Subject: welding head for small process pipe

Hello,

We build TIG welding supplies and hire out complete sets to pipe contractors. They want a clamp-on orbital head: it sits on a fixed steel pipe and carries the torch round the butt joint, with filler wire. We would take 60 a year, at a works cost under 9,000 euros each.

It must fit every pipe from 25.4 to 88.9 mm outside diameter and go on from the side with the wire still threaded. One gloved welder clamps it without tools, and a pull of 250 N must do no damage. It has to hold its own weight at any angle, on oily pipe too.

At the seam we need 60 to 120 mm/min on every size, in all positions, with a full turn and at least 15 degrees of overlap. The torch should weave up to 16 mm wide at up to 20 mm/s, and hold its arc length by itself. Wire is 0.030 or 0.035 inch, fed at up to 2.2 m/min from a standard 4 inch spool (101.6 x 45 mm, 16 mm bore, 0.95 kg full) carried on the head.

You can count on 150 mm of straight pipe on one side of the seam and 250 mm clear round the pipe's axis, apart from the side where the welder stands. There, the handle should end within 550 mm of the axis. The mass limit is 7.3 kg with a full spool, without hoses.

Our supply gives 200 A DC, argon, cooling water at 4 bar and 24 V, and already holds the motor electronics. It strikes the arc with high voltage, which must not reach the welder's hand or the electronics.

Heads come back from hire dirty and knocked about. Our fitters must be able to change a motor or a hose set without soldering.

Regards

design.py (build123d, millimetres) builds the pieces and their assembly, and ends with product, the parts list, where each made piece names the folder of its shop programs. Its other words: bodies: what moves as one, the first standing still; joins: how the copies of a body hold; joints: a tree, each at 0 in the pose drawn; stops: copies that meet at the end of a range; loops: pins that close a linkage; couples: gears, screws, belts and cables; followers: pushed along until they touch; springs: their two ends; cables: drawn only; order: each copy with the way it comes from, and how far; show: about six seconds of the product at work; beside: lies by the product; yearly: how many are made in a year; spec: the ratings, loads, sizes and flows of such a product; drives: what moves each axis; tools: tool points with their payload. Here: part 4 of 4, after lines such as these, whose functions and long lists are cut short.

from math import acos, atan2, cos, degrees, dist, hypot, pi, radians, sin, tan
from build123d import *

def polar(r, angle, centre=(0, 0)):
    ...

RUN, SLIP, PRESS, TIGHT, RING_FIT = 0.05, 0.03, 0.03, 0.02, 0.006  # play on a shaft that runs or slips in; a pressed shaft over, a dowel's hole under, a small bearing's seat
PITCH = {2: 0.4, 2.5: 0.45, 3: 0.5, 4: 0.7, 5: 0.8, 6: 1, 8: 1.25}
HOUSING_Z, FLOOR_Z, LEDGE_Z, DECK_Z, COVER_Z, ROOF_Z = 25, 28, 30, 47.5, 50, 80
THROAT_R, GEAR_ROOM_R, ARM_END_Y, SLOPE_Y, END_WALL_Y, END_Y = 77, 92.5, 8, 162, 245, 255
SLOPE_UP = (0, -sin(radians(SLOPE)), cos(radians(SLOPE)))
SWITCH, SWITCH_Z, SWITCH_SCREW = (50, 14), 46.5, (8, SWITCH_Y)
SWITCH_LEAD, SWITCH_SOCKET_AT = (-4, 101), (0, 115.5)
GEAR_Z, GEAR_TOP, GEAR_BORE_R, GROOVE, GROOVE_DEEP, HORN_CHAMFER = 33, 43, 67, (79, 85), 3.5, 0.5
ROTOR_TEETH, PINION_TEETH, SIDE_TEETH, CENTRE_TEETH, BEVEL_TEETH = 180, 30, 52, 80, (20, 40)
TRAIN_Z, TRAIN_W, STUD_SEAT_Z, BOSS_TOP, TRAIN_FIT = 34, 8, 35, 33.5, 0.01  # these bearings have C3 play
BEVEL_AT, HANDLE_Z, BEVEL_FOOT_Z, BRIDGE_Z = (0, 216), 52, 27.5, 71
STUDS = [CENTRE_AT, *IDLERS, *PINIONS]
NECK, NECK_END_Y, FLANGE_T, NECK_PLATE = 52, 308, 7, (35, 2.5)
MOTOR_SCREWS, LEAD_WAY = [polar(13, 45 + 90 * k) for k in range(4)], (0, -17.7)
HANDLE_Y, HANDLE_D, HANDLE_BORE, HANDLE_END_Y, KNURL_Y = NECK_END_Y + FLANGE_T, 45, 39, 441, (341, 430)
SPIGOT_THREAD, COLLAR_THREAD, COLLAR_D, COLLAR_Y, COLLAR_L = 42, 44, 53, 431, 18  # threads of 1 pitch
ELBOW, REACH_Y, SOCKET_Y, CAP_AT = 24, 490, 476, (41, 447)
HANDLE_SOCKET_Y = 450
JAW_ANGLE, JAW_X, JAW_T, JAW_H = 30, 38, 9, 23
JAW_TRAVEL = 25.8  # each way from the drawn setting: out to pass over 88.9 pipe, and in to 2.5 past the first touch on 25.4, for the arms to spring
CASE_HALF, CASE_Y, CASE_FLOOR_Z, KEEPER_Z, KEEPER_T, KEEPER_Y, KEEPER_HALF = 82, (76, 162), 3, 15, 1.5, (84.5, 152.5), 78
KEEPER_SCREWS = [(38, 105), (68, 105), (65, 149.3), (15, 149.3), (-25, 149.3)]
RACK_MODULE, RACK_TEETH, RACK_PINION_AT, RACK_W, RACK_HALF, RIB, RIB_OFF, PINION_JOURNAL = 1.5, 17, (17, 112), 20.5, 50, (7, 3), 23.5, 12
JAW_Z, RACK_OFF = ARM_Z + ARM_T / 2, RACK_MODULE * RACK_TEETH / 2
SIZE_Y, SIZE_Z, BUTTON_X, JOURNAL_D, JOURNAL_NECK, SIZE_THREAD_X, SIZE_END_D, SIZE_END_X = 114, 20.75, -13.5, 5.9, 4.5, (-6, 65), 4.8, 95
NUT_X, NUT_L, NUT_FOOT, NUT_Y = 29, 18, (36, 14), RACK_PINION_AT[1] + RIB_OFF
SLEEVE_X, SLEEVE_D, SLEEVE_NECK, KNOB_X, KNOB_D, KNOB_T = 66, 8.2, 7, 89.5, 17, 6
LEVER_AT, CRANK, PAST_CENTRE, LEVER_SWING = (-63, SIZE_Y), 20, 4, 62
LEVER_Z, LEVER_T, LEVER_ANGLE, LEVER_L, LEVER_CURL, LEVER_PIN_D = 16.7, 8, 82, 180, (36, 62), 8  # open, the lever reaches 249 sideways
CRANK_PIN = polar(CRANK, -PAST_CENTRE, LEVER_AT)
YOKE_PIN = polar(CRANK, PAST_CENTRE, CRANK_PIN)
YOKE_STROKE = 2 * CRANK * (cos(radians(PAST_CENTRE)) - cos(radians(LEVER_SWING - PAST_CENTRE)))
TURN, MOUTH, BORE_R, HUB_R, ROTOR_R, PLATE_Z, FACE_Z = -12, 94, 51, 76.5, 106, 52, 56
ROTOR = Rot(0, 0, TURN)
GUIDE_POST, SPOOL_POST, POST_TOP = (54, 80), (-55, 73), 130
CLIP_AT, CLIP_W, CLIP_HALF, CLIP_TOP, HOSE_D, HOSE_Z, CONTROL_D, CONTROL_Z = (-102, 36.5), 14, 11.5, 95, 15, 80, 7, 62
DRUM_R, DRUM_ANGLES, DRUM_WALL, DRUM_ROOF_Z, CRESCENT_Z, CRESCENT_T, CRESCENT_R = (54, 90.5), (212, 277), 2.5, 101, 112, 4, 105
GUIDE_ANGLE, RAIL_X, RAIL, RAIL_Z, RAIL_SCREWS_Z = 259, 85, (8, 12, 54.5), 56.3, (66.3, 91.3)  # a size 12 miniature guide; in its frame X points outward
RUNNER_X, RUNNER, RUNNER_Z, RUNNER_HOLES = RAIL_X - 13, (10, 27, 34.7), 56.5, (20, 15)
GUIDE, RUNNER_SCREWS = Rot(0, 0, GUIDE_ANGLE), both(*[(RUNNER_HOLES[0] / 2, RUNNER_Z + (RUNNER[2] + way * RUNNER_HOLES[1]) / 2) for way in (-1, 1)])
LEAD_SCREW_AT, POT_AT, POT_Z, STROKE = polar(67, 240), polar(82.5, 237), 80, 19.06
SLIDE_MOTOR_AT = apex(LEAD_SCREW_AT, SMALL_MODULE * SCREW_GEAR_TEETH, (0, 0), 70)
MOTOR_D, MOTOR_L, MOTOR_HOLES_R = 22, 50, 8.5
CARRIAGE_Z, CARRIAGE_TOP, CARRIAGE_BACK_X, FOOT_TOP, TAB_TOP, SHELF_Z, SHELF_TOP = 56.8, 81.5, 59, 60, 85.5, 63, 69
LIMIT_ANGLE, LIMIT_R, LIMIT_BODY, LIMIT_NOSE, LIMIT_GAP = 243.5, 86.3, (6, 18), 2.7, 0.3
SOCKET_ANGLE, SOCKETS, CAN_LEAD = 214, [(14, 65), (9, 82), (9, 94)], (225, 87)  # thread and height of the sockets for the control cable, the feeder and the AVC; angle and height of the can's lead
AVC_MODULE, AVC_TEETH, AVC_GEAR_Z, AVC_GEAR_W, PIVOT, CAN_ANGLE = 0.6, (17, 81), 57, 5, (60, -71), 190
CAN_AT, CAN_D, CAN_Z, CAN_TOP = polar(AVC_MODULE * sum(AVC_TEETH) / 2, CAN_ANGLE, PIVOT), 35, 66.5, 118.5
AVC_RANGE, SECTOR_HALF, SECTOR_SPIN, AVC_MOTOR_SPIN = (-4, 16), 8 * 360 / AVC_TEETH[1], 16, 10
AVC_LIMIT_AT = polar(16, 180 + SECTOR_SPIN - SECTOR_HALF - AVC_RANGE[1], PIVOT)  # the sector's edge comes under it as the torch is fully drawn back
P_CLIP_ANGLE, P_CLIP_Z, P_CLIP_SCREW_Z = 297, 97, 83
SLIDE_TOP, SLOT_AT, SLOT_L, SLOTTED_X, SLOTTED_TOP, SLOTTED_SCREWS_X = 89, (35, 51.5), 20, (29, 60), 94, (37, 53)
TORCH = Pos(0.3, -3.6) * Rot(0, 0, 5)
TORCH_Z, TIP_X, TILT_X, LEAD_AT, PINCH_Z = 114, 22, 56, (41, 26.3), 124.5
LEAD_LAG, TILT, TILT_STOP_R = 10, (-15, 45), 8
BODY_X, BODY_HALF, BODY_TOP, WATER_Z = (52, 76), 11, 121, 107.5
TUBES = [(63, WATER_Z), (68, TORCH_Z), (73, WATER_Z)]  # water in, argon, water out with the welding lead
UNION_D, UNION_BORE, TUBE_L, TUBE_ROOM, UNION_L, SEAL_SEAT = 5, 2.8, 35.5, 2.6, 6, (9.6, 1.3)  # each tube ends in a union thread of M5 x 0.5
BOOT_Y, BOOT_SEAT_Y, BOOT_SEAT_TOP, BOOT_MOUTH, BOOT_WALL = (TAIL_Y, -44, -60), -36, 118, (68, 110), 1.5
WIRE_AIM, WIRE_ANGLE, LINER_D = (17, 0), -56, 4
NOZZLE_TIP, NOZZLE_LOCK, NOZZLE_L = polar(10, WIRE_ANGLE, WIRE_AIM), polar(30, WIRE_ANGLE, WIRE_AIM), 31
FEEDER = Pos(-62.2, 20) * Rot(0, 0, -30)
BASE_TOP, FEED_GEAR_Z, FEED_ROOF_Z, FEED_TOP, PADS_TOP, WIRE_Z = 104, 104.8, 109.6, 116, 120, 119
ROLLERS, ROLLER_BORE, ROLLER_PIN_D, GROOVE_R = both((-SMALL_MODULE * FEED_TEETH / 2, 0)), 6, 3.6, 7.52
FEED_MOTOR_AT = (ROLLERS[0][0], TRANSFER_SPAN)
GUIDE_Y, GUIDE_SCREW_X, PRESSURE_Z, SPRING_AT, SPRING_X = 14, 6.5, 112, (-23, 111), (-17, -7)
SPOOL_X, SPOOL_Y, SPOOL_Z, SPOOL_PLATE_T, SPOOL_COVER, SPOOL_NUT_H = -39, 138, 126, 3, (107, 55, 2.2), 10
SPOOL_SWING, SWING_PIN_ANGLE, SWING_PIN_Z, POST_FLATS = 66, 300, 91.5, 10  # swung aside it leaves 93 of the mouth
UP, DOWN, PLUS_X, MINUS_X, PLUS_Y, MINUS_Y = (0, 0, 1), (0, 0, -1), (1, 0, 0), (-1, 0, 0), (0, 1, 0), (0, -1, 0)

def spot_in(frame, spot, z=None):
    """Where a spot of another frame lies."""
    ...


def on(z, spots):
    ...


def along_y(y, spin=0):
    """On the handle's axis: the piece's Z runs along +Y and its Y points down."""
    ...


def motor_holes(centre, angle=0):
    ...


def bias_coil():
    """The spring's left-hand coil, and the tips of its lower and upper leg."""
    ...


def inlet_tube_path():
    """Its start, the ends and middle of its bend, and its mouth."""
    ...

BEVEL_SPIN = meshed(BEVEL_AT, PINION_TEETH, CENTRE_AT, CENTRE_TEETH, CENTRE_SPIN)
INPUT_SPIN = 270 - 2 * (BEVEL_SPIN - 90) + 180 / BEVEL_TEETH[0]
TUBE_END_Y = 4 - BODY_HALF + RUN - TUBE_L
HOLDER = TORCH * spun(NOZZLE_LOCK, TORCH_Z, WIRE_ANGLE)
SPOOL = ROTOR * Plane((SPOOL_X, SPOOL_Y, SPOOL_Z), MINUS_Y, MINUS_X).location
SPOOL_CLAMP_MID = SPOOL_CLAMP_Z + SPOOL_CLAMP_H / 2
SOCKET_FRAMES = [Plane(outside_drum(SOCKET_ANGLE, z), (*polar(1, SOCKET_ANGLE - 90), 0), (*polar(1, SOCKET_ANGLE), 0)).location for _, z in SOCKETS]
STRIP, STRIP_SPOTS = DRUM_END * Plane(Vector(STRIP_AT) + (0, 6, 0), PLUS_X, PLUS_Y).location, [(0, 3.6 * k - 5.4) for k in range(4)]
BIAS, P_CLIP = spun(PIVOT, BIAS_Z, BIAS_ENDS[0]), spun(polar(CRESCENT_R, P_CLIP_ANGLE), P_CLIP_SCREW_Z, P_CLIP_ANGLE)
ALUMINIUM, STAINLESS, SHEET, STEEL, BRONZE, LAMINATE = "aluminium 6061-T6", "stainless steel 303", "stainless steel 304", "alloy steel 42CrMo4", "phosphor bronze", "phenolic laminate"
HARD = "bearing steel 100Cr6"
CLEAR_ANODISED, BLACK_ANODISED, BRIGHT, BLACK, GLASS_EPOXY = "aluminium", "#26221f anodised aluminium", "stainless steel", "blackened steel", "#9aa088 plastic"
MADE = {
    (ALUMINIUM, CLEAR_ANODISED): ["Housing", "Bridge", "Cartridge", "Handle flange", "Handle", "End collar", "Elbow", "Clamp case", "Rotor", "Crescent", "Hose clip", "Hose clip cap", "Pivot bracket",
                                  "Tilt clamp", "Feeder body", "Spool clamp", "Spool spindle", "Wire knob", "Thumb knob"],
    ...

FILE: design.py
STANDARD = {
    "ISO10642 M2x6": ["Feeder cap screw", "Roller screw", "Feed motor screw"], "ISO10642 M2x8": ["Oscillator motor screw", "AVC motor screw", "Stroke switch screw"],
    "ISO10642 M2.5x8": ["Torch lid screw"], "ISO10642 M2.5x12": ["Pivot bracket screw"], "ISO10642 M2.5x20": ["Feeder screw"], "ISO10642 M2.5x25": ["Feeder long screw"],
    "ISO10642 M3x6": ["Pad screw"], "ISO10642 M3x8": ["Cover screw"], "ISO10642 M3x12": ["Rotation motor screw", "Pad ear screw"],
    "ISO10642 M3x10": ["Race screw", "Pad post screw", "Neck plate screw", "Hose clip screw", "Slotted bracket screw", "Spool plate screw", "Tilt cap screw"],
    "ISO10642 M4x12": ["Rotor screw", "Spindle screw"], "ISO10642 M4x16": ["Rotor gear screw"], "ISO10642 M4x30": ["Case screw"],
    "ISO10642 M3x20": ["Clip cap screw"], "ISO10642 M4x10": ["Rail screw"], "ISO10642 M5x16": ["Size nut screw"],
    "ISO7380 M2.5x10": ["Guide screw"], "ISO7380 M3x6": ["Slope screw", "Keeper screw", "Pivot screw"], "ISO7380 M3x8": ["Roof screw", "Crescent screw"], "ISO7380 M3x10": ["Hook tab screw"],
    "ISO7380 M3x20": ["Bridge screw"], "ISO7380 M4x6": ["P-clip screw", "Post screw"], "ISO7380 M4x10": ["Hook post screw"],
    "ISO4762 M2x8": ["Holder screw"], "ISO4762 M3x8": ["Guide block screw"], "ISO4762 M3x10": ["Wire knob screw"], "ISO4762 M3x12": ["Slide lock screw"], "ISO4762 M3x16": ["Tilt lock screw"],
    "ISO4762 M3x30": ["Thumb screw"], "ISO4762 M3x35": ["Pressure screw"], "ISO4762 M4x14": ["Lead lock screw"], "ISO4762 M4x16": ["Flange screw"], "ISO4762 M4x20": ["Neck screw"],
    "ISO4026 M3x4": ["Nozzle set screw"], "ISO7089 M3": ["Washer"],
    "ISO2338 3x10": ["Race dowel"], "ISO2338 3x18": ["Coupler pin"], "ISO2338 3x20": ["Bevel wheel pin"], "ISO2338 5x14": ["Case dowel"], "MAGNET 6x2": ["Home magnet"], "ORING 8x1": ["Back cap seal"],
    "BEARING 698": ["Gear bearing inner", "Gear bearing outer"], "BEARING 688": ["Bridge bearing inner", "Bridge bearing outer"],
    "BEARING 696": ["Cartridge bearing inner", "Cartridge bearing outer"], "BEARING 684": ["Screw bearing inner", "Screw bearing outer"],
    "BEARING 686": ["Pivot bearing inner", "Pivot bearing outer", "Roller bearing inner", "Roller bearing outer"],
}


def unit(name, finish, material, grams, **more):
    return {"bought": name, "finish": finish, "material": material, "grams": grams, **more}


def thread(male, d, pitch, start, end):
    return {"male": male, "d": d, "pitch": pitch, "from": start, "to": end}


def gearmotor_pieces(piece, name, grams, d, spots):
    tapped_holes = [thread(False, d, PITCH[d], [*spot, 0], [*spot, -2 * d - 1]) for spot in spots]
    return {piece: unit(name, BLACK, "steel", grams, threads=tapped_holes), f"{piece} shaft": unit(name, "steel", "steel", 5 if d > 2 else 2)}


pieces = {name: {"folder": name.lower().replace(" ", "_"), "material": material, "finish": finish} for (material, finish), names in MADE.items() for name in names}
pieces |= {name: {"bought": standard} for standard, names in STANDARD.items() for name in names}
pieces |= {name: {"bought": f"{piece['bought']} A2", "finish": BRIGHT} for name, piece in pieces.items() if name.endswith("screw") and "bought" in piece}
pieces |= {piece: {"bought": name, "finish": "steel", "material": material} for piece, name, material in (  # a grooved pin's ridges make its interference in a hole of its own size
    ("Stop pin", "grooved pin ISO 8745 2 x 6", SHEET), ("Yoke pin", "hardened dowel ISO 8734 2.5 x 8", HARD), ("Bevel pinion pin", "grooved pin ISO 8740 2 x 14", SHEET),
    ("Jaw pin", "hardened dowel ISO 8734 4 x 20", HARD), ("Lever stop", "hardened dowel ISO 8734 5 x 16", HARD), ("Size nut dowel", "hardened dowel ISO 8734 6 x 18", HARD),
    ("Arm pin", "grooved pin ISO 8740 2.5 x 16", SHEET), ("Spring pin", "grooved pin ISO 8745 3 x 10", SHEET), ("Swing pin", "grooved pin ISO 8745 3 x 12", SHEET),
    ("Toggle pin", "hardened roller DIN 5402 6 x 8", HARD))}
GUIDE_NAME, POT_NAME = "preloaded miniature linear guide MGN12C, tapped rail 54.5 long", "linear potentiometer 5k, 20 mm stroke, spring-return plunger"
pieces |= gearmotor_pieces("Rotation motor", "DC gear motor 32 mm 24 V 20 W with 246:1 planetary gearbox and tachometer", 420, 3, MOTOR_SCREWS)
pieces |= gearmotor_pieces("Oscillator motor", "DC gear motor 22 x 50, 24 V 8 W, with 3.9:1 planetary gearbox", 85, 2, motor_holes((0, 0)))
pieces |= gearmotor_pieces("AVC motor", "flat brushless gear motor 22 x 50, 24 V 5 W, with 157:1 planetary gearbox and Hall sensors", 88, 2, motor_holes((0, 0)))
pieces |= gearmotor_pieces("Feed motor", "flat brushless gear motor 22 x 50, 24 V 5 W, with 84:1 planetary gearbox and Hall sensors", 88, 2, motor_holes((0, 0)))
pieces |= {
    "Bevel wheel": unit("stock bevel gear module 1, 40 teeth", BLACK, "steel", 45), "Bevel pinion": unit("stock bevel gear module 1, 20 teeth", BLACK, "steel", 18),
    "Gear circlip": unit("circlip DIN 472 19 x 1", BLACK, "spring steel", 0.8, flexible=True),
    "Lead plug": unit("keyed crimp plug, pitch 1.25, 1 A", "white plastic", "PA6", 0.1), "Switch socket": unit("keyed socket on a foot for one crimp plug, 1 A", "white plastic", "PA6", 0.3),
    "Home switch": unit("flat-pack reed switch 24 V 0.5 A", "#e3dcc3 plastic", "PBT", 4),
    "Side grip": unit("taper grip 21 x 80 with M6 stud", "black plastic", "bakelite", 36, threads=[thread(True, 6, 1, [0, 0, 0], [0, 0, -10])]),
    "Connector": unit("circular connector, shell 16, 7 pins 13 A", "#6f705a paint", "aluminium", 42, threads=[thread(True, 16, 1, [0, 0, 0], [0, 0, -5])]),
    "Connector cap": unit("dust cap with chain, shell 16", "#6f705a paint", "aluminium", 9),
    "Handle socket": unit("keyed round socket insert 13, 6 pins 1 A", "black plastic", "PA6", 1), "Handle plug": unit("keyed round plug 10, 6 pins 1 A, crimped contacts", "black plastic", "PA6", 1),
    "Guide rail": unit(GUIDE_NAME, "steel", "stainless steel 420", 35, threads=[thread(False, 4, 0.7, [RAIL_X, 0, z], [RAIL_X - 6, 0, z]) for z in RAIL_SCREWS_Z]),
    "Guide block": unit(GUIDE_NAME, "steel", "stainless steel 420", 34, threads=[thread(False, 3, 0.5, [RUNNER_X, y, z], [RUNNER_X + 3.5, y, z]) for y, z in RUNNER_SCREWS]),
    "Potentiometer": unit(POT_NAME, "black plastic", "plastic", 4, threads=[thread(True, 6, 0.5, [0, 0, DRUM_ROOF_Z], [0, 0, DRUM_ROOF_Z + 10])]), "Potentiometer rod": unit(POT_NAME, "steel", "steel", 1),
    "Stroke switch": unit("two-wire flat inductive limit switch 6 x 6 x 18, range 1.6, 24 V 0.1 A", "black plastic", "PBT", 1.2,
                          threads=[thread(False, 2, 0.4, [0, 0, LIMIT_BODY[1] / 2], [-4.5, 0, LIMIT_BODY[1] / 2])]),
    "Limit switch": unit("two-wire inductive limit switch M4 x 0.5, range 1.5, 24 V 0.1 A", BRIGHT, "stainless steel", 0.6, threads=[thread(True, 4, 0.5, [0, 0, 8], [0, 0, 0])]),
    "Socket strip": unit("keyed sockets for four crimp plugs, 1 A", "white plastic", "PA6", 0.5), "Drum plug": unit("keyed crimp plug, pitch 1.25, 1 A", "white plastic", "PA6", 0.1),
    "Control socket": unit("push-pull socket M14, 26 pins 2 A", "nickel", "brass", 8, threads=[thread(True, 14, 0.5, [0, 0, 0], [0, 0, -9.8])]),
    "Motor socket": unit("push-pull socket M9, 9 pins 2 A", "nickel", "brass", 2.5, threads=[thread(True, 9, 0.5, [0, 0, 0], [0, 0, -6.3])]),
    "Control plug": unit("keyed push-pull elbow plug 14, 26 pins 2 A", "nickel", "brass", 18),
    **dict.fromkeys(("Feeder plug", "AVC plug"), unit("keyed push-pull elbow plug 9, 9 pins 2 A, crimped contacts", "nickel", "brass", 5)),
    "Inlet tube": unit("close-wound spring wire guide 4 x 2", "#6b655d steel", "stainless spring steel 301", 7, flexible=True),
    "Hose bush": unit("split rubber bush 17.6 x 15", "black rubber", "rubber", 1.3), "Cable bush": unit("split rubber bush 9 x 7", "black rubber", "rubber", 0.5),
    "Lead bush": unit("rubber bush 4 x 2.2", "black rubber", "rubber", 0.1), "P-clip": unit("rubber-lined P-clip DIN 3016, 15 x 12", BRIGHT, SHEET, 6),
    "Hose end": unit("torch hose union M5 x 0.5, swivel nut on a barbed and crimped stem, 200 A water-cooled", "nickel", "brass", 2.5, threads=[thread(False, UNION_D, 0.5, [0, 0, -UNION_L], [0, 0, 0])]),
    "Torch boot": unit("insulating silicone torch boot, wall 1.5", "#a58d62 rubber", "silicone", 3),
    "Spool clamp screw": unit("knurled thumb screw DIN 464 M3 x 10", BRIGHT, STAINLESS, 3.8, threads=[thread(True, 3, 0.5, [0, 0, 0], [0, 0, -10])]),
    "Post washer": unit("washer ISO 7093 M4", BRIGHT, SHEET, 0.8),
    "Water plug": unit("copper plug 3 x 6", "copper", "copper", 0.4),
    "Gas lens": unit("TIG gas lens for 2.4 tungsten, 200 A", "brass", "brass", 36, threads=[thread(True, 8, 1, [0, 0, BODY_X[0] + RUN], [0, 0, 59])]),
    "Gas cup": unit("TIG gas cup size 14, push-on", "#a08d78 plastic", "ceramic", 9), "Collet": unit("TIG collet 2.4", "copper", "copper", 0.7, flexible=True),
    "Tungsten": {"bought": "tungsten electrode 2.4", "finish": "steel", "material": "tungsten"},
    "Back cap": unit("TIG back cap, short", "#55464a plastic", "brass", 5, threads=[thread(True, 8, 1, [0, 0, BODY_X[1] - RUN - SEAL_SEAT[1]], [0, 0, 69.5])]),
    "Wire spool": unit("4 inch spool with 0.9 kg of 0.8 filler wire", "dark grey plastic", "steel", 950), "Drag washer": unit("wave washer 16.5 x 23.5 x 0.3, 2.3 high when free", BRIGHT, "stainless spring steel 301", 0.6),
}
for name, threads in {
    "Handle flange": [thread(True, SPIGOT_THREAD, 1, [0, 0, FLANGE_T + 2], [0, 0, FLANGE_T + 10])],
    "Handle": [thread(False, SPIGOT_THREAD, 1, [0, 0, 0], [0, 0, 10.5]), thread(True, COLLAR_THREAD, 1, [0, 0, HANDLE_END_Y - HANDLE_Y - 7.5], [0, 0, HANDLE_END_Y - HANDLE_Y])],
    "End collar": [thread(False, COLLAR_THREAD, 1, [0, 0, 2], [0, 0, HANDLE_END_Y - COLLAR_Y])],
    "Size screw": [thread(True, 6, 1, *[[0, 0, x - BUTTON_X] for x in SIZE_THREAD_X])],
    "Size nut": [thread(False, 6, 1, [NUT_X - NUT_L / 2, SIZE_Y, SIZE_Z], [NUT_X + NUT_L / 2, SIZE_Y, SIZE_Z])],
    "Lead screw": [thread(True, 6, 1, [0, 0, FACE_Z + 2], [0, 0, DRUM_ROOF_Z - 2])], "Lead nut": [thread(False, 6, 1, [0, 0, 0], [0, 0, 13])],
    "Torch tube": [thread(True, UNION_D, 0.5, [0, 0, TUBE_L - UNION_L], [0, 0, TUBE_L])],
    "Spool spindle": [thread(True, 8, 1.25, [0, 0, SPOOL_COVER[1] + 1.7], [0, 0, SPOOL_COVER[1] + SPOOL_NUT_H])], "Spool nut": [thread(False, 8, 1.25, [0, 0, 0], [0, 0, SPOOL_NUT_H])],
}.items():
    pieces[name]["threads"] = threads


def n(name, *numbers):
    """Copies of a piece: the first, or those numbered."""
    return [f"{name}-{k}" for k in numbers or [1]]


def every(name, count):
    return n(name, *range(1, count + 1))


def one(*names):
    return [f"{name}-1" for name in names]


def bearing_rings(name, k):
    return n(f"{name} inner", k) + n(f"{name} outer", k)


def way_of(frame, way):
    return [round(v, 4) for v in (frame * Pos(*way)).position - frame.position]


def put(copies, way=UP, travel=40, frame=Location()):
    return {"put": [f"{copies}-1"] if isinstance(copies, str) else copies, "from": way_of(frame, way), "travel": travel}


def group(name, first, steps, way=UP, travel=60, frame=Location()):
    return [{"group": name, "steps": [{"put": one(first)}, *steps]}, put([f"@{name}"], way, travel, frame)]


def hinge(name, parent, spot, axis=UP, moves=None, **more):
    return {"name": name, "type": "hinge", "on": parent, "moves": moves or name, "at": [*spot, 0][:3], "axis": list(axis), **more}


def slide(name, parent, spot, axis, moves=None, **more):
    return hinge(name, parent, spot, axis, moves, **more) | {"type": "slide"}


def geared(follows, drive, ratio, *between):
    return {"follows": follows, "drive": drive, "ratio": ratio, "between": list(between)}


TRAIN = {"centre idler": "Centre idler-1", "right idler": "Side idler-1", "left idler": "Side idler-2", "right pinion": "Drive pinion-1", "left pinion": "Drive pinion-2"}

bodies = {
    "frame": one("Housing"),
    **{name: [gear, *n("Gear bearing outer", k + 1), *n("Gear circlip", k + 1)] for k, (name, gear) in enumerate(TRAIN.items())},
    "bevel shaft": one("Bevel shaft", "Bevel wheel", "Bevel wheel pin", "Bridge bearing inner") + n("Gear bearing inner", 6),
    "pinion shaft": one("Pinion shaft", "Bevel pinion", "Bevel pinion pin", "Coupler", "Rotation motor shaft") + every("Coupler pin", 2) + every("Cartridge bearing inner", 2),
    "left jaw": one("Left arm", "Size nut", "Size nut screw") + every("Size nut dowel", 2) + n("Jaw", 2) + n("Jaw pin", 3, 4),
    "right jaw": one("Right arm", "Jaw") + n("Jaw pin", 1, 2),
    "clamp pinion": one("Clamp pinion"), "size screw": one("Size screw"), "size knob": one("Size knob"),
    "lever": one("Clamp lever", "Toggle pin"), "link": one("Toggle link"), "yoke": one("Yoke") + every("Yoke pin", 2) + n("Toggle pin", 2),
    "rotor": one("Rotor gear", "Rotor", "Home magnet", "Guide post", "Spool post", "Swing pin", "Post washer", "Post screw", "Hose clip", "Hose clip cap", "Hose bush", "Cable bush", "Drum", "Crescent", "Guide rail",
                 "Oscillator motor", "Potentiometer", "Socket strip", "Control socket", "Control plug", "Feeder plug", "AVC plug", "Feeder base", "Feed motor", "Feeder body", "Feeder cap", "Inlet nipple",
                 "Liner nipple", "Inlet tube", "Pressure spring")
    + [copy for name in ("Hose clip screw", "Clip cap screw", "Crescent screw", "Rail screw", "Screw bearing outer", "Oscillator motor screw", "Stroke switch", "Stroke switch screw", "Motor socket",
                         "Feed motor screw", "Roller bearing outer", "Feeder long screw", "Feeder screw", "Feeder cap screw", "Wire guide", "Guide screw") for copy in every(name, 2)]
    + every("Drum plug", 4) + every("Rotor gear screw", 5) + every("Rotor screw", 6),
    "spool holder": one("Spool clamp", "Spool clamp screw", "Spool plate", "Spool spindle", "Spindle screw", "Drag washer", "Spool cover", "Spool nut") + every("Spool plate screw", 2),
    "pressure lever": one("Pressure lever", "Roller pin", "Pressure screw") + n("Washer", 2) + n("Roller cap", 2) + n("Roller screw", 2),
    "lead screw": one("Lead screw") + every("Screw bearing inner", 2) + n("Screw gear", 2),
    "oscillator motor": one("Oscillator motor shaft", "Screw gear"), "plunger": one("Potentiometer rod"),
    "carriage": one("Carriage", "Guide block", "Lead nut", "AVC motor", "Motor can", "Pivot bracket", "Limit switch", "P-clip", "P-clip screw") + n("Lead bush", 2) + every("Guide block screw", 4)
    + every("AVC motor screw", 4) + every("Pivot bearing outer", 2) + every("Pivot bracket screw", 2),
    "AVC motor": one("AVC motor shaft", "AVC pinion"),
    "torch arm": one("Torch arm", "Pivot shaft", "AVC sector", "Washer", "Pivot screw", "Arm pin", "Spring pin", "AVC spring", "Slotted bracket") + every("Pivot bearing inner", 2) + every("Slotted bracket screw", 2),
    "torch slide": one("Torch slide", "Slide lock screw", "Lead lock screw"),
    "tilt clamp": one("Tilt clamp", "Tilt lock screw", "Stop pin"),
    "torch": one("Torch block", "Torch lid", "Torch body", "Water plug", "Gas lens", "Gas cup", "Collet", "Tungsten", "Back cap", "Back cap seal", "Wire bracket", "Thumb plate", "Thumb knob", "Thumb screw",
                 "Wire knob", "Wire knob screw", "Nozzle arm", "Nozzle holder", "Wire nozzle", "Nozzle set screw", "Tilt cap", "Tilt cap screw", "Torch boot") + n("Stop pin", 2)
    + every("Torch lid screw", 3) + every("Torch tube", 3) + every("Hose end", 3) + every("Holder screw", 2),
    "drive roller": one("Roller shaft", "Feed roller", "Feed gear", "Roller cap", "Roller screw") + every("Roller bearing inner", 2),
    "pressure roller": one("Roller bush") + n("Feed roller", 2) + n("Feed gear", 2),
    "feed motor": one("Feed motor shaft", "Transfer gear"),
    "spool": one("Wire spool"),
}

# The nozzle's three settings are locked by their screws and have no stops, so they stand in the torch's body
joints = [
    hinge("rotation", "frame", (0, 0, GEAR_Z), moves="rotor", range=[-180, 200]),  # at -168 and 192 the mouth faces away from the handle
    *[hinge(name, "frame", (*spot, TRAIN_Z)) for name, spot in zip(TRAIN, STUDS)],
    hinge("bevel shaft", "frame", (*BEVEL_AT, HANDLE_Z)), hinge("pinion shaft", "frame", (0, END_Y, HANDLE_Z), PLUS_Y),
    slide("oscillation", "rotor", spot_in(GUIDE, (RAIL_X - 5.5, 0), RUNNER_Z + RUNNER[2] / 2), UP, "carriage", range=[0, STROKE]),
    slide("plunger", "rotor", (*POT_AT, POT_Z), UP, range=[0, STROKE]),
    hinge("lead screw", "rotor", (*LEAD_SCREW_AT, FACE_Z)), hinge("oscillator motor", "rotor", (*SLIDE_MOTOR_AT, DRUM_ROOF_Z)),
    hinge("AVC", "carriage", (*PIVOT, SHELF_Z), DOWN, "torch arm", range=list(AVC_RANGE)), hinge("AVC motor", "carriage", (*CAN_AT, CAN_Z), DOWN),
    slide("torch setting", "torch arm", (*SLOT_AT, SLIDE_TOP), PLUS_X, "torch slide", range=[0, SLOT_L], holds_by=one("Slide lock screw", "Slotted bracket")),  # -7 to 13 in the second hole
    hinge("lead and lag", "torch slide", spot_in(TORCH, LEAD_AT, SLIDE_TOP), UP, "tilt clamp", range=[-LEAD_LAG, LEAD_LAG], holds_by=one("Lead lock screw", "Tilt clamp")),
    hinge("tilt", "tilt clamp", spot_in(TORCH, (TILT_X, LEAD_AT[1]), TORCH_Z), way_of(TORCH, PLUS_Y), "torch", range=list(TILT), holds_by=one("Tilt clamp", "Torch block")),
    hinge("wire feed", "rotor", spot_in(FEEDER, ROLLERS[0], WIRE_Z), DOWN, "drive roller"),
    hinge("pressure lever", "rotor", spot_in(FEEDER, (GUIDE_SCREW_X, GUIDE_Y), PRESSURE_Z), range=[0, 1.6]),
    hinge("pressure roller", "pressure lever", spot_in(FEEDER, ROLLERS[1], WIRE_Z), DOWN), hinge("feed motor", "rotor", spot_in(FEEDER, FEED_MOTOR_AT, BASE_TOP), DOWN),
    hinge("spool swing", "rotor", spot_in(ROTOR, SPOOL_POST, SPOOL_CLAMP_MID), UP, "spool holder", range=[0, SPOOL_SWING], holds_by=one("Spool clamp", "Spool post")),
    hinge("spool", "spool holder", tuple(SPOOL.position), way_of(SPOOL, UP), holds_by=one("Drag washer", "Wire spool")),
    # Set to close with 175 N on the lever, the screw thrusts with 5.3 kN and the jaws press with 2000 N: 10 N m on oiled 25.4 pipe. The arms spring 2 mm.
    # The hand limits the force: 250 N on the lever gives 7.2 kN and 2650 N, which is 450 MPa in the screw's neck and 550 in arms and racks.
    hinge("lever", "frame", (*LEVER_AT, LEVER_Z), range=[0, LEVER_SWING], holds_by="hand"),  # on a pipe the toggle, past centre, holds it against its stop
    hinge("link", "lever", (*CRANK_PIN, SIZE_Z)),
    slide("yoke", "frame", (*YOKE_PIN, SIZE_Z), MINUS_X),
    slide("left jaw", "frame", (0, RACK_PINION_AT[1] + RIB_OFF, CASE_FLOOR_Z), MINUS_X), slide("right jaw", "frame", (0, RACK_PINION_AT[1] - RIB_OFF, CASE_FLOOR_Z), PLUS_X),
    hinge("clamp pinion", "frame", (*RACK_PINION_AT, CASE_FLOOR_Z)),
    hinge("size knob", "left jaw", (NUT_X, SIZE_Y, SIZE_Z), PLUS_X, "size screw", range=[-360 * JAW_TRAVEL, 360 * JAW_TRAVEL]) | {"type": "screw", "pitch": 1},
    slide("knob sleeve", "size screw", (SLEEVE_X + 6, SIZE_Y, SIZE_Z), PLUS_X, "size knob"),
]

couples = [
    geared("left pinion", "rotation", -ROTOR_TEETH / PINION_TEETH, "Drive pinion-2", "Rotor gear-1"),  # the right pinion drives while the mouth passes this one
    geared("left idler", "left pinion", -PINION_TEETH / SIDE_TEETH, "Side idler-2", "Drive pinion-2"),
    geared("centre idler", "left idler", -SIDE_TEETH / CENTRE_TEETH, "Centre idler-1", "Side idler-2"),
    geared("right idler", "centre idler", -CENTRE_TEETH / SIDE_TEETH, "Side idler-1", "Centre idler-1"),
    geared("right pinion", "right idler", -SIDE_TEETH / PINION_TEETH, "Drive pinion-1", "Side idler-1"),
    geared("bevel shaft", "centre idler", -CENTRE_TEETH / PINION_TEETH, "Bevel shaft-1", "Centre idler-1"),
    geared("pinion shaft", "bevel shaft", -BEVEL_TEETH[1] / BEVEL_TEETH[0], "Bevel pinion-1", "Bevel wheel-1"),
    geared("lead screw", "oscillation", -360, "Lead screw-1", "Lead nut-1"),
    geared("oscillator motor", "lead screw", -1, "Screw gear-1", "Screw gear-2"),
    geared("AVC motor", "AVC", -AVC_TEETH[1] / AVC_TEETH[0], "AVC pinion-1", "AVC sector-1"),
    geared("pressure roller", "wire feed", -1, "Feed gear-2", "Feed gear-1"), geared("feed motor", "wire feed", -1, "Transfer gear-1", "Roller shaft-1"),
    geared("clamp pinion", "left jaw", degrees(1 / RACK_OFF), "Clamp pinion-1", "Left arm-1"), geared("right jaw", "clamp pinion", radians(RACK_OFF), "Right arm-1", "Clamp pinion-1"),
]

PRESSED = [
    *[(f"Gear stud-{k}", other) for k in range(1, 6) for other in ("Housing-1", f"Gear bearing inner-{k}")],
    *[(f"Gear bearing outer-{k + 1}", gear) for k, gear in enumerate(TRAIN.values())], ("Gear bearing inner-6", "Bevel shaft-1"),
    *[(f"{name} bearing {ring}-{k}", other) for name, shaft, seats in (("Cartridge", "Pinion shaft", ("Cartridge", "Cartridge")), ("Roller", "Roller shaft", ("Feeder base", "Feeder body")))
      for k in (1, 2) for ring, other in (("inner", f"{shaft}-1"), ("outer", f"{seats[k - 1]}-1"))],
    *[(ring, "Lead screw-1") for ring in every("Screw bearing inner", 2)], ("Screw bearing outer-2", "Drum-1"),
    *zip(every("Pivot bearing outer", 2), one("Carriage", "Pivot bracket")),
    *[one(*pair) for pair in (("Bridge bearing inner", "Bevel shaft"), ("Bevel wheel pin", "Bevel shaft"), ("Bevel pinion pin", "Pinion shaft"),
                              ("Coupler pin", "Pinion shaft"), ("Lever pin", "Housing"), ("Lever stop", "Clamp case"), ("Toggle pin", "Clamp lever"),
                              ("Lead nut", "Carriage"), ("AVC sector", "Pivot shaft"), ("Gas cup", "Gas lens"),  # the cup pushes on over the lens's own O-rings
                              ("Roller pin", "Pressure lever"), ("Stop pin", "Tilt clamp"), ("Arm pin", "Torch arm"), ("Arm pin", "Pivot shaft"), ("Spring pin", "Torch arm"),
                              ("Swing pin", "Spool post"), ("Handle plug", "Handle socket"), ("Control plug", "Control socket"), ("Feeder plug", "Motor socket"))],
    ("Toggle pin-2", "Yoke-1"), ("Stop pin-2", "Torch block-1"), ("AVC plug-1", "Motor socket-2"), *[(plug, "Socket strip-1") for plug in every("Drum plug", 4)],
    ("Lead bush-1", "Housing-1"), ("Lead bush-2", "Motor can-1"), ("Lead bush-3", "Thrust pad-1"), ("Lead plug-1", "Switch socket-1"),
    *[(f"{name}-{k}", f"{other}-1") for name, other in (("Race dowel", "Housing"), ("Case dowel", "Clamp case"), ("Size nut dowel", "Left arm"), ("Yoke pin", "Yoke")) for k in (1, 2)],
    *zip(one("Inlet nipple", "Liner nipple"), every("Wire guide", 2)), *[(f"Jaw pin-{k}", f"Jaw-{(k + 1) // 2}") for k in range(1, 5)],
]
BONDED = [one("Home magnet", "Rotor"), one("Switch socket", "Housing"), one("Socket strip", "Drum"), one("Handle socket", "Elbow"), one("Thumb knob", "Thumb screw"), one("Wire knob", "Wire knob screw"),
          ("Coupler pin-2", "Rotation motor shaft-1"), one("AVC pinion", "AVC motor shaft"),  # the gears drive by their flats
          *zip(every("Screw gear", 2) + one("Transfer gear"), one("Oscillator motor shaft", "Lead screw", "Feed motor shaft"))]
SOLDERED = [(tube, "Torch body-1") for tube in every("Torch tube", 3) + one("Water plug")] + [one("Inlet tube", "Inlet nipple")]  # with hard silver solder and a flame
joins = [[*pair, "press"] for pair in PRESSED] + [[*pair, "glue"] for pair in BONDED] + [[*pair, "solder"] for pair in SOLDERED] + [["Collet-1", "Tungsten-1", "clamp"]]

order = [
    {"put": one("Housing")}, put("Lead bush", MINUS_Y, 8), put("Switch socket"), put(every("Race dowel", 2)), put("Race shim"), put("Race"), put(every("Race screw", 5), DOWN), put("Lever pin", DOWN),
    *[step for k, (name, gear) in enumerate(TRAIN.items(), 1) for step in ({"group": name, "steps": [{"put": [gear]}, put(bearing_rings("Gear bearing", k)), put(n("Gear circlip", k))]}, put([f"@{name}"], UP, 60))],
    put(every("Gear stud", 5), UP, 60),
    *group("bevel shaft", "Bevel shaft", [put("Bevel wheel"), put("Bevel wheel pin", PLUS_X, 30, Rot(0, 0, BEVEL_SPIN)), put(bearing_rings("Gear bearing", 6), DOWN), put(bearing_rings("Bridge bearing", 1))]),
    put("Bridge", UP, 60),
    *group("cartridge", "Cartridge", [*group("pinion shaft", "Pinion shaft", [put(bearing_rings("Cartridge bearing", 2), MINUS_Y, 60)], PLUS_Y),
                                      put(bearing_rings("Cartridge bearing", 1), MINUS_Y), put("Bevel pinion", MINUS_Y),
                                      put(one("Bevel pinion pin", "Coupler pin"), PLUS_X, 30, along_y(0, INPUT_SPIN))], PLUS_Y),
    put("Rotor gear", UP, 60), *group("thrust pad", "Thrust pad", [put(n("Lead bush", 3), DOWN)]), put(every("Pad ear screw", 2) + every("Pad post screw", 2)),
    put("Home switch"), put("Lead plug"), put("Window plate"), put(every("Pad screw", 3)), put("Front cover"), put(every("Cover screw", 6)),
    put("Sloped cover"), put(every("Roof screw", 2) + every("Bridge screw", 2)), put(every("Slope screw", 2), SLOPE_UP),
    put("Neck", PLUS_Y), put(every("Neck screw", 4), PLUS_Y, 70), put("Coupler", PLUS_Y),
    *group("motor", "Handle flange", [put(one("Rotation motor", "Rotation motor shaft"), PLUS_Y), put(every("Rotation motor screw", 4), MINUS_Y),
                                      put(n("Coupler pin", 2), PLUS_Y, 30, along_y(0, INPUT_SPIN))], PLUS_Y),
    put(every("Flange screw", 4), PLUS_Y), put("Handle", PLUS_Y, 130),
    *group("elbow", "Elbow", [put("Handle socket", MINUS_Y), put("Handle plug", MINUS_Y)], PLUS_Y), put("End collar", PLUS_Y, 70), put("Connector", PLUS_X), put("Connector cap", PLUS_X),
    put("Neck plate"), put(every("Neck plate screw", 4)),
    *group("hose hook", "Hook tab", [put("Hook post"), put("Hook post screw", DOWN)], DOWN), put(every("Hook tab screw", 2), DOWN),
    *group("rotor", "Rotor", [
        put("Home magnet", DOWN),
        *group("drum", "Drum", [
            put(one("Control socket") + every("Motor socket", 2), UP, 20, SOCKET_FRAMES[0]), put("Socket strip", DOWN), put(every("Drum plug", 4), UP, 6, STRIP),
            put(bearing_rings("Screw bearing", 2), DOWN, 60), put(one("Potentiometer", "Potentiometer rod"), DOWN, 70), put(n("Stroke switch", 2), DOWN, 60), put("Stroke switch", DOWN, 60),
            put(every("Stroke switch screw", 2), (*polar(1, LIMIT_ANGLE), 0)), put(one("Oscillator motor", "Oscillator motor shaft"), DOWN, 70), put(every("Oscillator motor screw", 2)),
            *group("carriage", "Carriage", [
                put(one("Lead nut", "Limit switch"), DOWN), put("Lead screw", UP, 60), put(one("Guide rail", "Guide block"), PLUS_X, 30, GUIDE), put(every("Guide block screw", 4), MINUS_X, 20, GUIDE),
                put(one("AVC motor", "AVC motor shaft"), UP, 60), put("Motor can", UP, 60), put(n("Lead bush", 2), (*polar(1, CAN_LEAD[0]), 0), 7),
                put(every("AVC motor screw", 4), DOWN), put("AVC pinion", DOWN), put(bearing_rings("Pivot bearing", 1), DOWN), *group("torch arm", "Torch arm", [put("Spring pin"), put("AVC spring")], UP, 50),
                *group("pivot bracket", "Pivot bracket", [put(bearing_rings("Pivot bearing", 2))]), put(every("Pivot bracket screw", 2)),
                *group("pivot shaft", "Pivot shaft", [put("AVC sector", DOWN)], DOWN), put("Washer"), put("Pivot screw"), put("Arm pin", PLUS_X, 25)], DOWN, 70),
            put(bearing_rings("Screw bearing", 1), DOWN), put(every("Rail screw", 2), PLUS_X, 20, GUIDE), put("Screw gear"), put(n("Screw gear", 2)), put("Crescent"), put(every("Crescent screw", 2))]),
        put(one("Guide post", "Hose clip")),
        *group("spool post", "Spool post", [
            put("Swing pin", PLUS_X, 20, ROTOR * Rot(0, 0, SWING_PIN_ANGLE)),
            *group("spool holder", "Spool plate", [
                put("Spool clamp", UP, 30, SPOOL), put(every("Spool plate screw", 2), DOWN, 20, SPOOL), put("Spool spindle", UP, 20, SPOOL), put("Spindle screw", DOWN, 20, SPOOL),
                put("Spool clamp screw", MINUS_Y, 20, ROTOR), put("Wire spool", UP, 70, SPOOL), put("Drag washer", UP, 30, SPOOL), put("Spool cover", UP, 70, SPOOL), put("Spool nut", UP, 20, SPOOL)]),
            put("Post washer"), put("Post screw")]),
        *group("feeder", "Feeder base", [
            put(one("Feed motor", "Feed motor shaft"), DOWN, 70), put(every("Feed motor screw", 2)), put(bearing_rings("Roller bearing", 1)), put("Transfer gear"), put("Roller shaft"),
            *group("feeder body", "Feeder body", [put(bearing_rings("Roller bearing", 2), DOWN), put("Feeder cap"), put(every("Feeder cap screw", 2))]),
            put(every("Feeder long screw", 2) + every("Feeder screw", 2)), put("Feed roller"),
            *group("pressure lever", "Pressure lever", [put("Roller pin"), put("Roller bush"), put(n("Feed roller", 2)), put(n("Feed gear", 2))]), put("Feed gear"),
            put(every("Roller cap", 2)), put(every("Roller screw", 2)),
            put("Pressure spring", MINUS_X, 20, FEEDER), put(n("Washer", 2), MINUS_X, 20, FEEDER), put("Pressure screw", MINUS_X, 45, FEEDER),
            put(every("Wire guide", 2)), put(every("Guide screw", 2)), put("Inlet nipple", PLUS_Y, 20, FEEDER), put("Liner nipple", MINUS_Y, 20, FEEDER), put("Inlet tube", PLUS_Y, 20, FEEDER)]),
        put(every("Rotor screw", 6) + every("Hose clip screw", 2), DOWN)]),
    put(every("Rotor gear screw", 5), DOWN),
    *group("clamp", "Clamp case", [
        put(one("Lever stop") + every("Case dowel", 2)), put("Clamp pinion"),
        *group("right jaw", "Right arm", [put("Jaw", MINUS_Y), put(n("Jaw pin", 1, 2), DOWN)]), *group("left jaw", "Left arm", [put(n("Jaw", 2), MINUS_Y), put(n("Jaw pin", 3, 4), DOWN), put(every("Size nut dowel", 2))]),
        put("Keeper"), put(every("Keeper screw", len(KEEPER_SCREWS))),
        *group("size screw", "Size nut", [put("Size screw", MINUS_X, 90), put("Size knob", PLUS_X), put("Yoke", MINUS_X), put(every("Yoke pin", 2))]), put("Size nut screw"),
        *group("lever", "Clamp lever", [put("Toggle link", PLUS_X), put("Toggle pin")], MINUS_X, 15), put(n("Toggle pin", 2))], DOWN),
    put(every("Case screw", 4), DOWN), put("Side grip", PLUS_X),
    put("Torch slide"), put("Slotted bracket", PLUS_Y), put(every("Slotted bracket screw", 2), PLUS_Y), put("Slide lock screw"),
    *group("torch", "Torch block", [
        *group("torch body", "Torch body", [put(every("Torch tube", 3), MINUS_Y, 20, TORCH), put("Water plug", MINUS_X, 20, TORCH), put(every("Hose end", 3), MINUS_Y, 20, TORCH),
                                            put("Back cap seal", PLUS_X, 20, TORCH)], DOWN), put("Torch lid", DOWN), put(every("Torch lid screw", 3), DOWN), put("Torch boot", MINUS_Y, 30, TORCH),
        put("Gas lens", MINUS_X, 40, TORCH), put("Gas cup", MINUS_X, 40, TORCH), put("Collet", PLUS_X, 40, TORCH), put("Tungsten", MINUS_X, 60, TORCH), put("Back cap", PLUS_X, 30, TORCH),
        *group("wire adjuster", "Nozzle holder", [put("Wire nozzle", PLUS_X, 40, HOLDER), put("Nozzle set screw", MINUS_Y, 20, HOLDER), put("Nozzle arm"), put(every("Holder screw", 2)), put("Wire bracket"),
                                                  *group("wire knob", "Wire knob", [put("Wire knob screw")])], MINUS_Y, 40, TORCH),
        put("Thumb plate", PLUS_X, 20, TORCH), *group("thumb screw", "Thumb knob", [put("Thumb screw", PLUS_X, 40, TORCH)], PLUS_X, 40, TORCH), put(n("Stop pin", 2), PLUS_Y, 20, TORCH),
        *group("tilt clamp", "Tilt clamp", [put("Stop pin", DOWN), put("Tilt lock screw", PLUS_X, 25, TORCH)], PLUS_Y, 20, TORCH), put("Tilt cap", PLUS_Y, 20, TORCH), put("Tilt cap screw", PLUS_Y, 20, TORCH)]),
    put("Lead lock screw"), put(one("Control plug", "Feeder plug", "AVC plug"), UP, 20, SOCKET_FRAMES[0]), put("P-clip", PLUS_X, 20, P_CLIP), put("P-clip screw", PLUS_X, 20, P_CLIP),
    put(one("Hose bush", "Cable bush"), MINUS_X, 20), put("Hose clip cap", MINUS_X, 20), put(every("Clip cap screw", 2), MINUS_X, 25),
]


def cable(d, finish, *runs):
    """Each run is a body and the points that the cable passes on it; its direction at each follows from the neighbours."""
    stations = [(body, Vector(point)) for body, *points in runs for point in points]
    legs = [b[1] - a[1] for a, b in zip(stations, stations[1:])]
    ways = [legs[0], *(a.normalized() * b.length + b.normalized() * a.length for a, b in zip(legs, legs[1:])), legs[-1]]
    return {"d": d, "finish": finish, "through": [[body, [round(v, 2) for v in point], [round(v, 3) for v in way.normalized()]] for (body, point), way in zip(stations, ways)]}


def leads(d, apart, body, *points, colours=("brown", "blue")):
    """A sensor's leads, side by side."""
    return [cable(d, f"{colour} rubber", (body, *[Vector(point) + Vector(apart) * d * (k - (len(colours) - 1) / 2) for point in points])) for k, colour in enumerate(colours)]


def round_z(*rows):
    """Points by radius, angle and height."""
    return [(*polar(r, angle), z) for r, angle, z in rows]


def within(frame, *points):
    return [spot_in(frame, point, point[2]) for point in points]


def plug_tail(k, way, run):
    """From inside a drum socket's elbow plug, straight out along its cable."""
    d = SOCKETS[k][0]
    return within(SOCKET_FRAMES[k], *[(way * (1.8 * d + s), 0, 1.5 + 0.55 * d) for s in (0, run)])


def socket_back(k, y=0, z=0):
    """The back of a drum socket, and a point straight behind it."""
    return within(SOCKET_FRAMES[k], *[(y, z, -0.7 * SOCKETS[k][0] - s) for s in (0, 2)])


def strip_plug(k):
    return within(STRIP, *[(*STRIP_SPOTS[k], z) for z in (3, 4.5)])


# The servo boards, their fuses, the stop button and its contactor stand in the welding supply: the button cuts the welding current and the 24 V rail, and the gas flows on.
# Rails: welding current 200 A DC (supply, hose bundle, torch body; the return is clamped to the pipe); motors and switches 24 V 2 A; potentiometer and Hall sensors 5 V 0.1 A. No mains comes to the head.
# Handle connector, 7 pins of 13 A: rotation motor (limited to 0.4 A, its peak torque; it cuts out just above its measured running load and backs off a little) and its tachometer, home switch, screen.
# Black control cable and socket, 26 pins of 2 A: to the drum's socket strip, the oscillator motor (1 A peak), the potentiometer and two stroke switches; to one 9-pin socket,
# the AVC motor (0.4 A) with its Hall sensors and limit switch; to the other, the feed motor (0.6 A) with its Hall sensors. Arc voltage is sensed on the welding lead.
# There are no brakes: the gearing holds, and the AVC's spring can only lift the torch.
# A switch has two leads, the potentiometer three, and a motor with its sensors one sheathed cable with all its cores. Each ends in a keyed plug.
# The home switch's leads are bonded to the housing's floor, under the gears.
# The clip on the rotor grips the hose bundle and the control cable, and a P-clip on the carriage grips the bundle again before the torch.
# Behind the clip they lie loose and wrap round the rotor, 750 in all over its range; only their run to the floor is drawn
HOSES_END, TUBE, FERRULE_Y = (77, -84, 103), inlet_tube_path(), TUBE_END_Y - 6
WIRE_WAY = [*(TUBE[3] + (TUBE[4] - TUBE[3]) * share for share in (1, 0.98, 0.02)), *TUBE[3::-1]]
cables = [
    cable(HOSE_D, "#c9c4b8 fabric", ("frame", (112, 531, 8), (91, 485, 8), (62, 429, 8), (41, 384, 8), (-20, 312, 8), (-56, 272, 8), (-78, 222, 22), (-91, 176, 46), (-93, 140, 64)),
          ("rotor", (-97, 88, 77), *[(CLIP_AT[0], CLIP_AT[1] + y, HOSE_Z) for y in (14, 7, -7, -14)], *round_z((109, 188, 80), (112, 212, 81), (106, 234, 83), (105, 255, 88), (110, 276, 94))),
          ("carriage", *within(P_CLIP, *[(HOSE_D / 2 + 1.6, y, P_CLIP_Z - P_CLIP_SCREW_Z) for y in (-12, -6, 6, 10)]), HOSES_END)),
    cable(12.5, "#c8372d rubber", ("carriage", HOSES_END), ("torch", *within(TORCH, *[(BOOT_MOUTH[0], BOOT_Y[2] + y, BOOT_MOUTH[1]) for y in (-5, 2)]))),  # the sleeve over the three hoses

    *[cable(5.5, finish, ("torch", *within(TORCH, ((2 * x + BOOT_MOUTH[0]) / 3, BOOT_Y[2], (2 * z + BOOT_MOUTH[1]) / 3), (x, FERRULE_Y - 2, z), (x, FERRULE_Y, z))))
      for (x, z), finish in zip(TUBES, ("#c9c4b8 rubber", "#b9a98a rubber", "#c8372d rubber"))],
    cable(CONTROL_D, "black rubber", ("frame", (103, 545, 4), (90, 483, 4), (77, 431, 4), (56, 369, 4), (25, 312, 4), (-50, 246, 4), (-84, 224, 4), (-113, 190, 12), (-126, 150, 22), (-126, 118, 33)),
          ("rotor", (-113, 80, 54), *[(CLIP_AT[0], CLIP_AT[1] + y, CONTROL_Z) for y in (14, 7, -7, -14)], (-104, -5, 63.5), *plug_tail(0, 1, 6)[::-1])),
    cable(LINER_D, "#b9c8ee plastic", ("rotor", *within(FEEDER, (0, -21.5, WIRE_Z), (0, -34, WIRE_Z)), (-103, -56, 120), (-104, -104, 120), (-70, -162, 120), (-22, -186, 120)),
          ("carriage", (22, -176, 119), (56, -132, 118), (68, -76, 117)), ("torch", *within(TORCH, *on(TORCH_Z, [polar(r, WIRE_ANGLE, NOZZLE_TIP) for r in (NOZZLE_L + 12, NOZZLE_L, NOZZLE_L - 4.5)])))),
    cable(0.8, "steel", ("spool holder", *within(ROTOR, (-52, 146, 171.3), (-52, 134, 175.3), (-52, 127, 179))), ("rotor", *within(ROTOR, (-51.7, 121, 182)), *within(FEEDER, *map(tuple, WIRE_WAY), (0, 18, WIRE_Z), (0, -22, WIRE_Z)))),
    cable(0.8, "steel", ("torch", *within(TORCH, *on(TORCH_Z, [polar(NOZZLE_L, WIRE_ANGLE, NOZZLE_TIP), WIRE_AIM])))),
    cable(2, "steel", ("frame", (47, SOCKET_Y + 13, HANDLE_Z + 2), (51, SOCKET_Y + 6, HANDLE_Z + 5), (52, SOCKET_Y - 6, HANDLE_Z), (48, 461, 40), (42, 450, 24), (*CAP_AT, 12))),  # the cap's chain
    cable(3, "black rubber", ("frame", (7, SOCKET_Y, HANDLE_Z), (5, SOCKET_Y, HANDLE_Z), (-1, SOCKET_Y - 8, HANDLE_Z), (0, HANDLE_SOCKET_Y + 8, HANDLE_Z))),
    cable(3, "black rubber", ("frame", (0, HANDLE_SOCKET_Y - 6, HANDLE_Z), (0, HANDLE_Y + 118, HANDLE_Z))),
    *leads(0.9, PLUS_X, "frame", (*SWITCH_LEAD, SWITCH_Z), (*SWITCH_LEAD, 42), (-3, 105, 39.5), (-1, 111, 41.5), (0, SWITCH_SOCKET_AT[1] - 0.5, 41), (*SWITCH_SOCKET_AT, LEDGE_Z + 9)),
    *leads(0.9, PLUS_X, "frame", (0, SWITCH_SOCKET_AT[1] + 2, 31.5), (0, 122, 31.5), (-18, 145, 31.5), (-22, 168, 31.5), (-37, 195, 31.5), (-37, 216, 32), (-22, 232, 35), (-6, 237, 34.3),
          *[(0, y, HANDLE_Z + LEAD_WAY[1]) for y in (END_WALL_Y - 2, END_WALL_Y, END_Y, NECK_END_Y, HANDLE_Y + 12, 424, 427)], (0, 434.5, 42), (0, 438, 48), (0, HANDLE_SOCKET_Y - 6, 49)),
    cable(2.5, "black rubber", ("rotor", *socket_back(0, 0, 3), *within(STRIP, (7, 0, 1), (2.7, 0, -3)))),
    *[cable(2.5, "black rubber", ("rotor", *socket_back(0, side, -3), *round_z((78.5, SOCKET_ANGLE - side, SOCKETS[k][1] - 6)), *socket_back(k)[::-1])) for k, side in ((1, -0.5), (2, 2.5))],
    cable(1.6, "black rubber", ("rotor", *strip_plug(3), (*polar(MOTOR_D / 2, 135, SLIDE_MOTOR_AT), 61))),
    *leads(0.7, UP, "rotor", *strip_plug(0), *round_z((74, 213, 76), (82, 217, 75.5), (84.5, 224, 78), (84.5, 229, 86)), *[(*polar(r, 150, POT_AT), 92) for r in (6, 4)], colours=("red", "yellow", "black")),
    *leads(0.7, UP, "rotor", *strip_plug(2), *round_z((74, 212.5, 60), (80, 217, 57.3), (85, 224, 57.3), (86.6, 232, 58), (86.9, 237, 61.3), (85.5, 240, 62), (83.5, LIMIT_ANGLE - 2, 62))),
    *leads(0.7, UP, "rotor", *strip_plug(1), *round_z((74, 213, 72), (82, 217.5, 73), (85.5, 224, 74), (85.5, 234, 76), (86, 239, 78), (84, LIMIT_ANGLE - 2, 82))),
    cable(3, "black rubber", ("rotor", *plug_tail(2, -1, 4), *round_z((97, 236, 101), (95, 250, 106))),
          ("carriage", *round_z((97, 266, 99)), *[(*polar(r, CAN_LEAD[0], CAN_AT), CAN_LEAD[1]) for r in (CAN_D / 2 + 5, CAN_D / 2 + 1)])),
    cable(2, "black rubber", ("carriage", *[(*polar(r, CAN_LEAD[0], CAN_AT), CAN_LEAD[1]) for r in (CAN_D / 2 + 1, MOTOR_D / 2)])),
    cable(3, "black rubber", ("rotor", *plug_tail(1, 1, 4), *round_z((93, 192, 75)), *within(FEEDER, *[(FEED_MOTOR_AT[0], y, FACE_Z + 2) for y in (-24, -16, 0, FEED_MOTOR_AT[1] - MOTOR_D / 2)]))),
    *leads(0.7, PLUS_X, "carriage", (*AVC_LIMIT_AT, SHELF_Z + 7.7), (*AVC_LIMIT_AT, 80), *[(*polar(CAN_D / 2 + 1.5, a, CAN_AT), 88) for a in (75, 120, 165)], (*polar(CAN_D / 2 + 3, CAN_LEAD[0], CAN_AT), CAN_LEAD[1] + 1.5)),
]

product = {
    "name": "Orbital pipe welding head", "yearly": 60, "pieces": pieces, "bodies": bodies, "joins": joins, "joints": joints, "couples": couples,
    "loops": [{"between": ["link", "yoke"], "at": [*YOKE_PIN, SIZE_Z], "axis": UP}, {"between": ["size screw", "yoke"], "at": [BUTTON_X + 5, SIZE_Y, SIZE_Z], "axis": PLUS_X},
              {"between": ["size knob", "frame"], "at": [CASE_HALF - 2, SIZE_Y, SIZE_Z], "axis": PLUS_X}],
    "stops": [{"joint": "lever", "at": 0, "between": one("Clamp lever", "Lever stop")}, {"joint": "lever", "at": LEVER_SWING, "between": one("Yoke", "Keeper")},
              *[{"joint": "spool swing", "at": end, "between": one("Spool clamp", "Swing pin")} for end in (0, SPOOL_SWING)]],
    "followers": [{"joint": "plunger", "between": one("Potentiometer rod", "Carriage"), "toward": -1}],
    "springs": [{"copy": "Pressure spring-1", "from": ["rotor", spot_in(FEEDER, (SPRING_X[1], SPRING_AT[0]), SPRING_AT[1])],
                 "to": ["pressure lever", spot_in(FEEDER, (SPRING_X[0] + 0.5, SPRING_AT[0]), SPRING_AT[1])]},
                {"copy": "AVC spring-1", **{end: [body, spot_in(BIAS, tuple(tip), tip.Z)] for end, body, tip in zip(("from", "to"), ("torch arm", "carriage"), bias_coil()[1:])}}],
    "drives": [
        {"joint": "rotation", "by": one("Rotation motor", "Rotation motor shaft"), "rated": 10, "peak": 15, "speed": 12},
        {"joint": "oscillation", "by": one("Oscillator motor", "Oscillator motor shaft"), "rated": 50, "peak": 100, "speed": 25},
        {"joint": "AVC", "by": one("AVC motor", "AVC motor shaft"), "rated": 3.1, "peak": 3.8, "speed": 7},
        {"joint": "wire feed", "by": one("Feed motor", "Feed motor shaft"), "rated": 0.4, "peak": 0.7, "speed": 305},
    ],
    "tools": [{"on": "Tungsten-1", "at": spot_in(TORCH, (TIP_X, 0), TORCH_Z), "payload_kg": 0.2}],
    "cables": cables, "order": order, "beside": one("Connector cap"),
    "show": [{"move": {"rotation": -45, "AVC": 14}, "seconds": 0.8}, {"move": {"AVC": 0, "oscillation": 9.5}, "seconds": 0.5},
             *[{"move": {"rotation": 22.5 * k - 45, "oscillation": 3 + 13 * (k % 2), "AVC": 2 * (k % 2), "wire feed": 180 * k, "spool": 25 * k}, "seconds": 0.55, "steady": True} for k in range(1, 9)],
             {"move": {"AVC": 14, "oscillation": 9.5}, "seconds": 0.5}],
    "spec": {"grams": 6350 + 950, "volts": 24,
             "flows": [{"of": "water", "bar": 4, "in": spot_in(TORCH, (TUBES[0][0], -37), WATER_Z), "out": spot_in(TORCH, (TUBES[2][0], -37), WATER_Z), "bore": 2.5},
                       {"of": "argon", "in": spot_in(TORCH, (TUBES[1][0], -37), TORCH_Z), "out": spot_in(TORCH, (36, 5), TORCH_Z), "bore": 1}],
             "work": [{"drive": "lever", "by": "hand", "out": "left jaw", "travel": YOKE_STROKE}],
             "loads": [{"on": "Jaw-1", "newtons": 2000, "way": PLUS_X, "at": [JAW_X, 0, JAW_Z]}, {"joint": "lever", "newtons": 250}]},
}
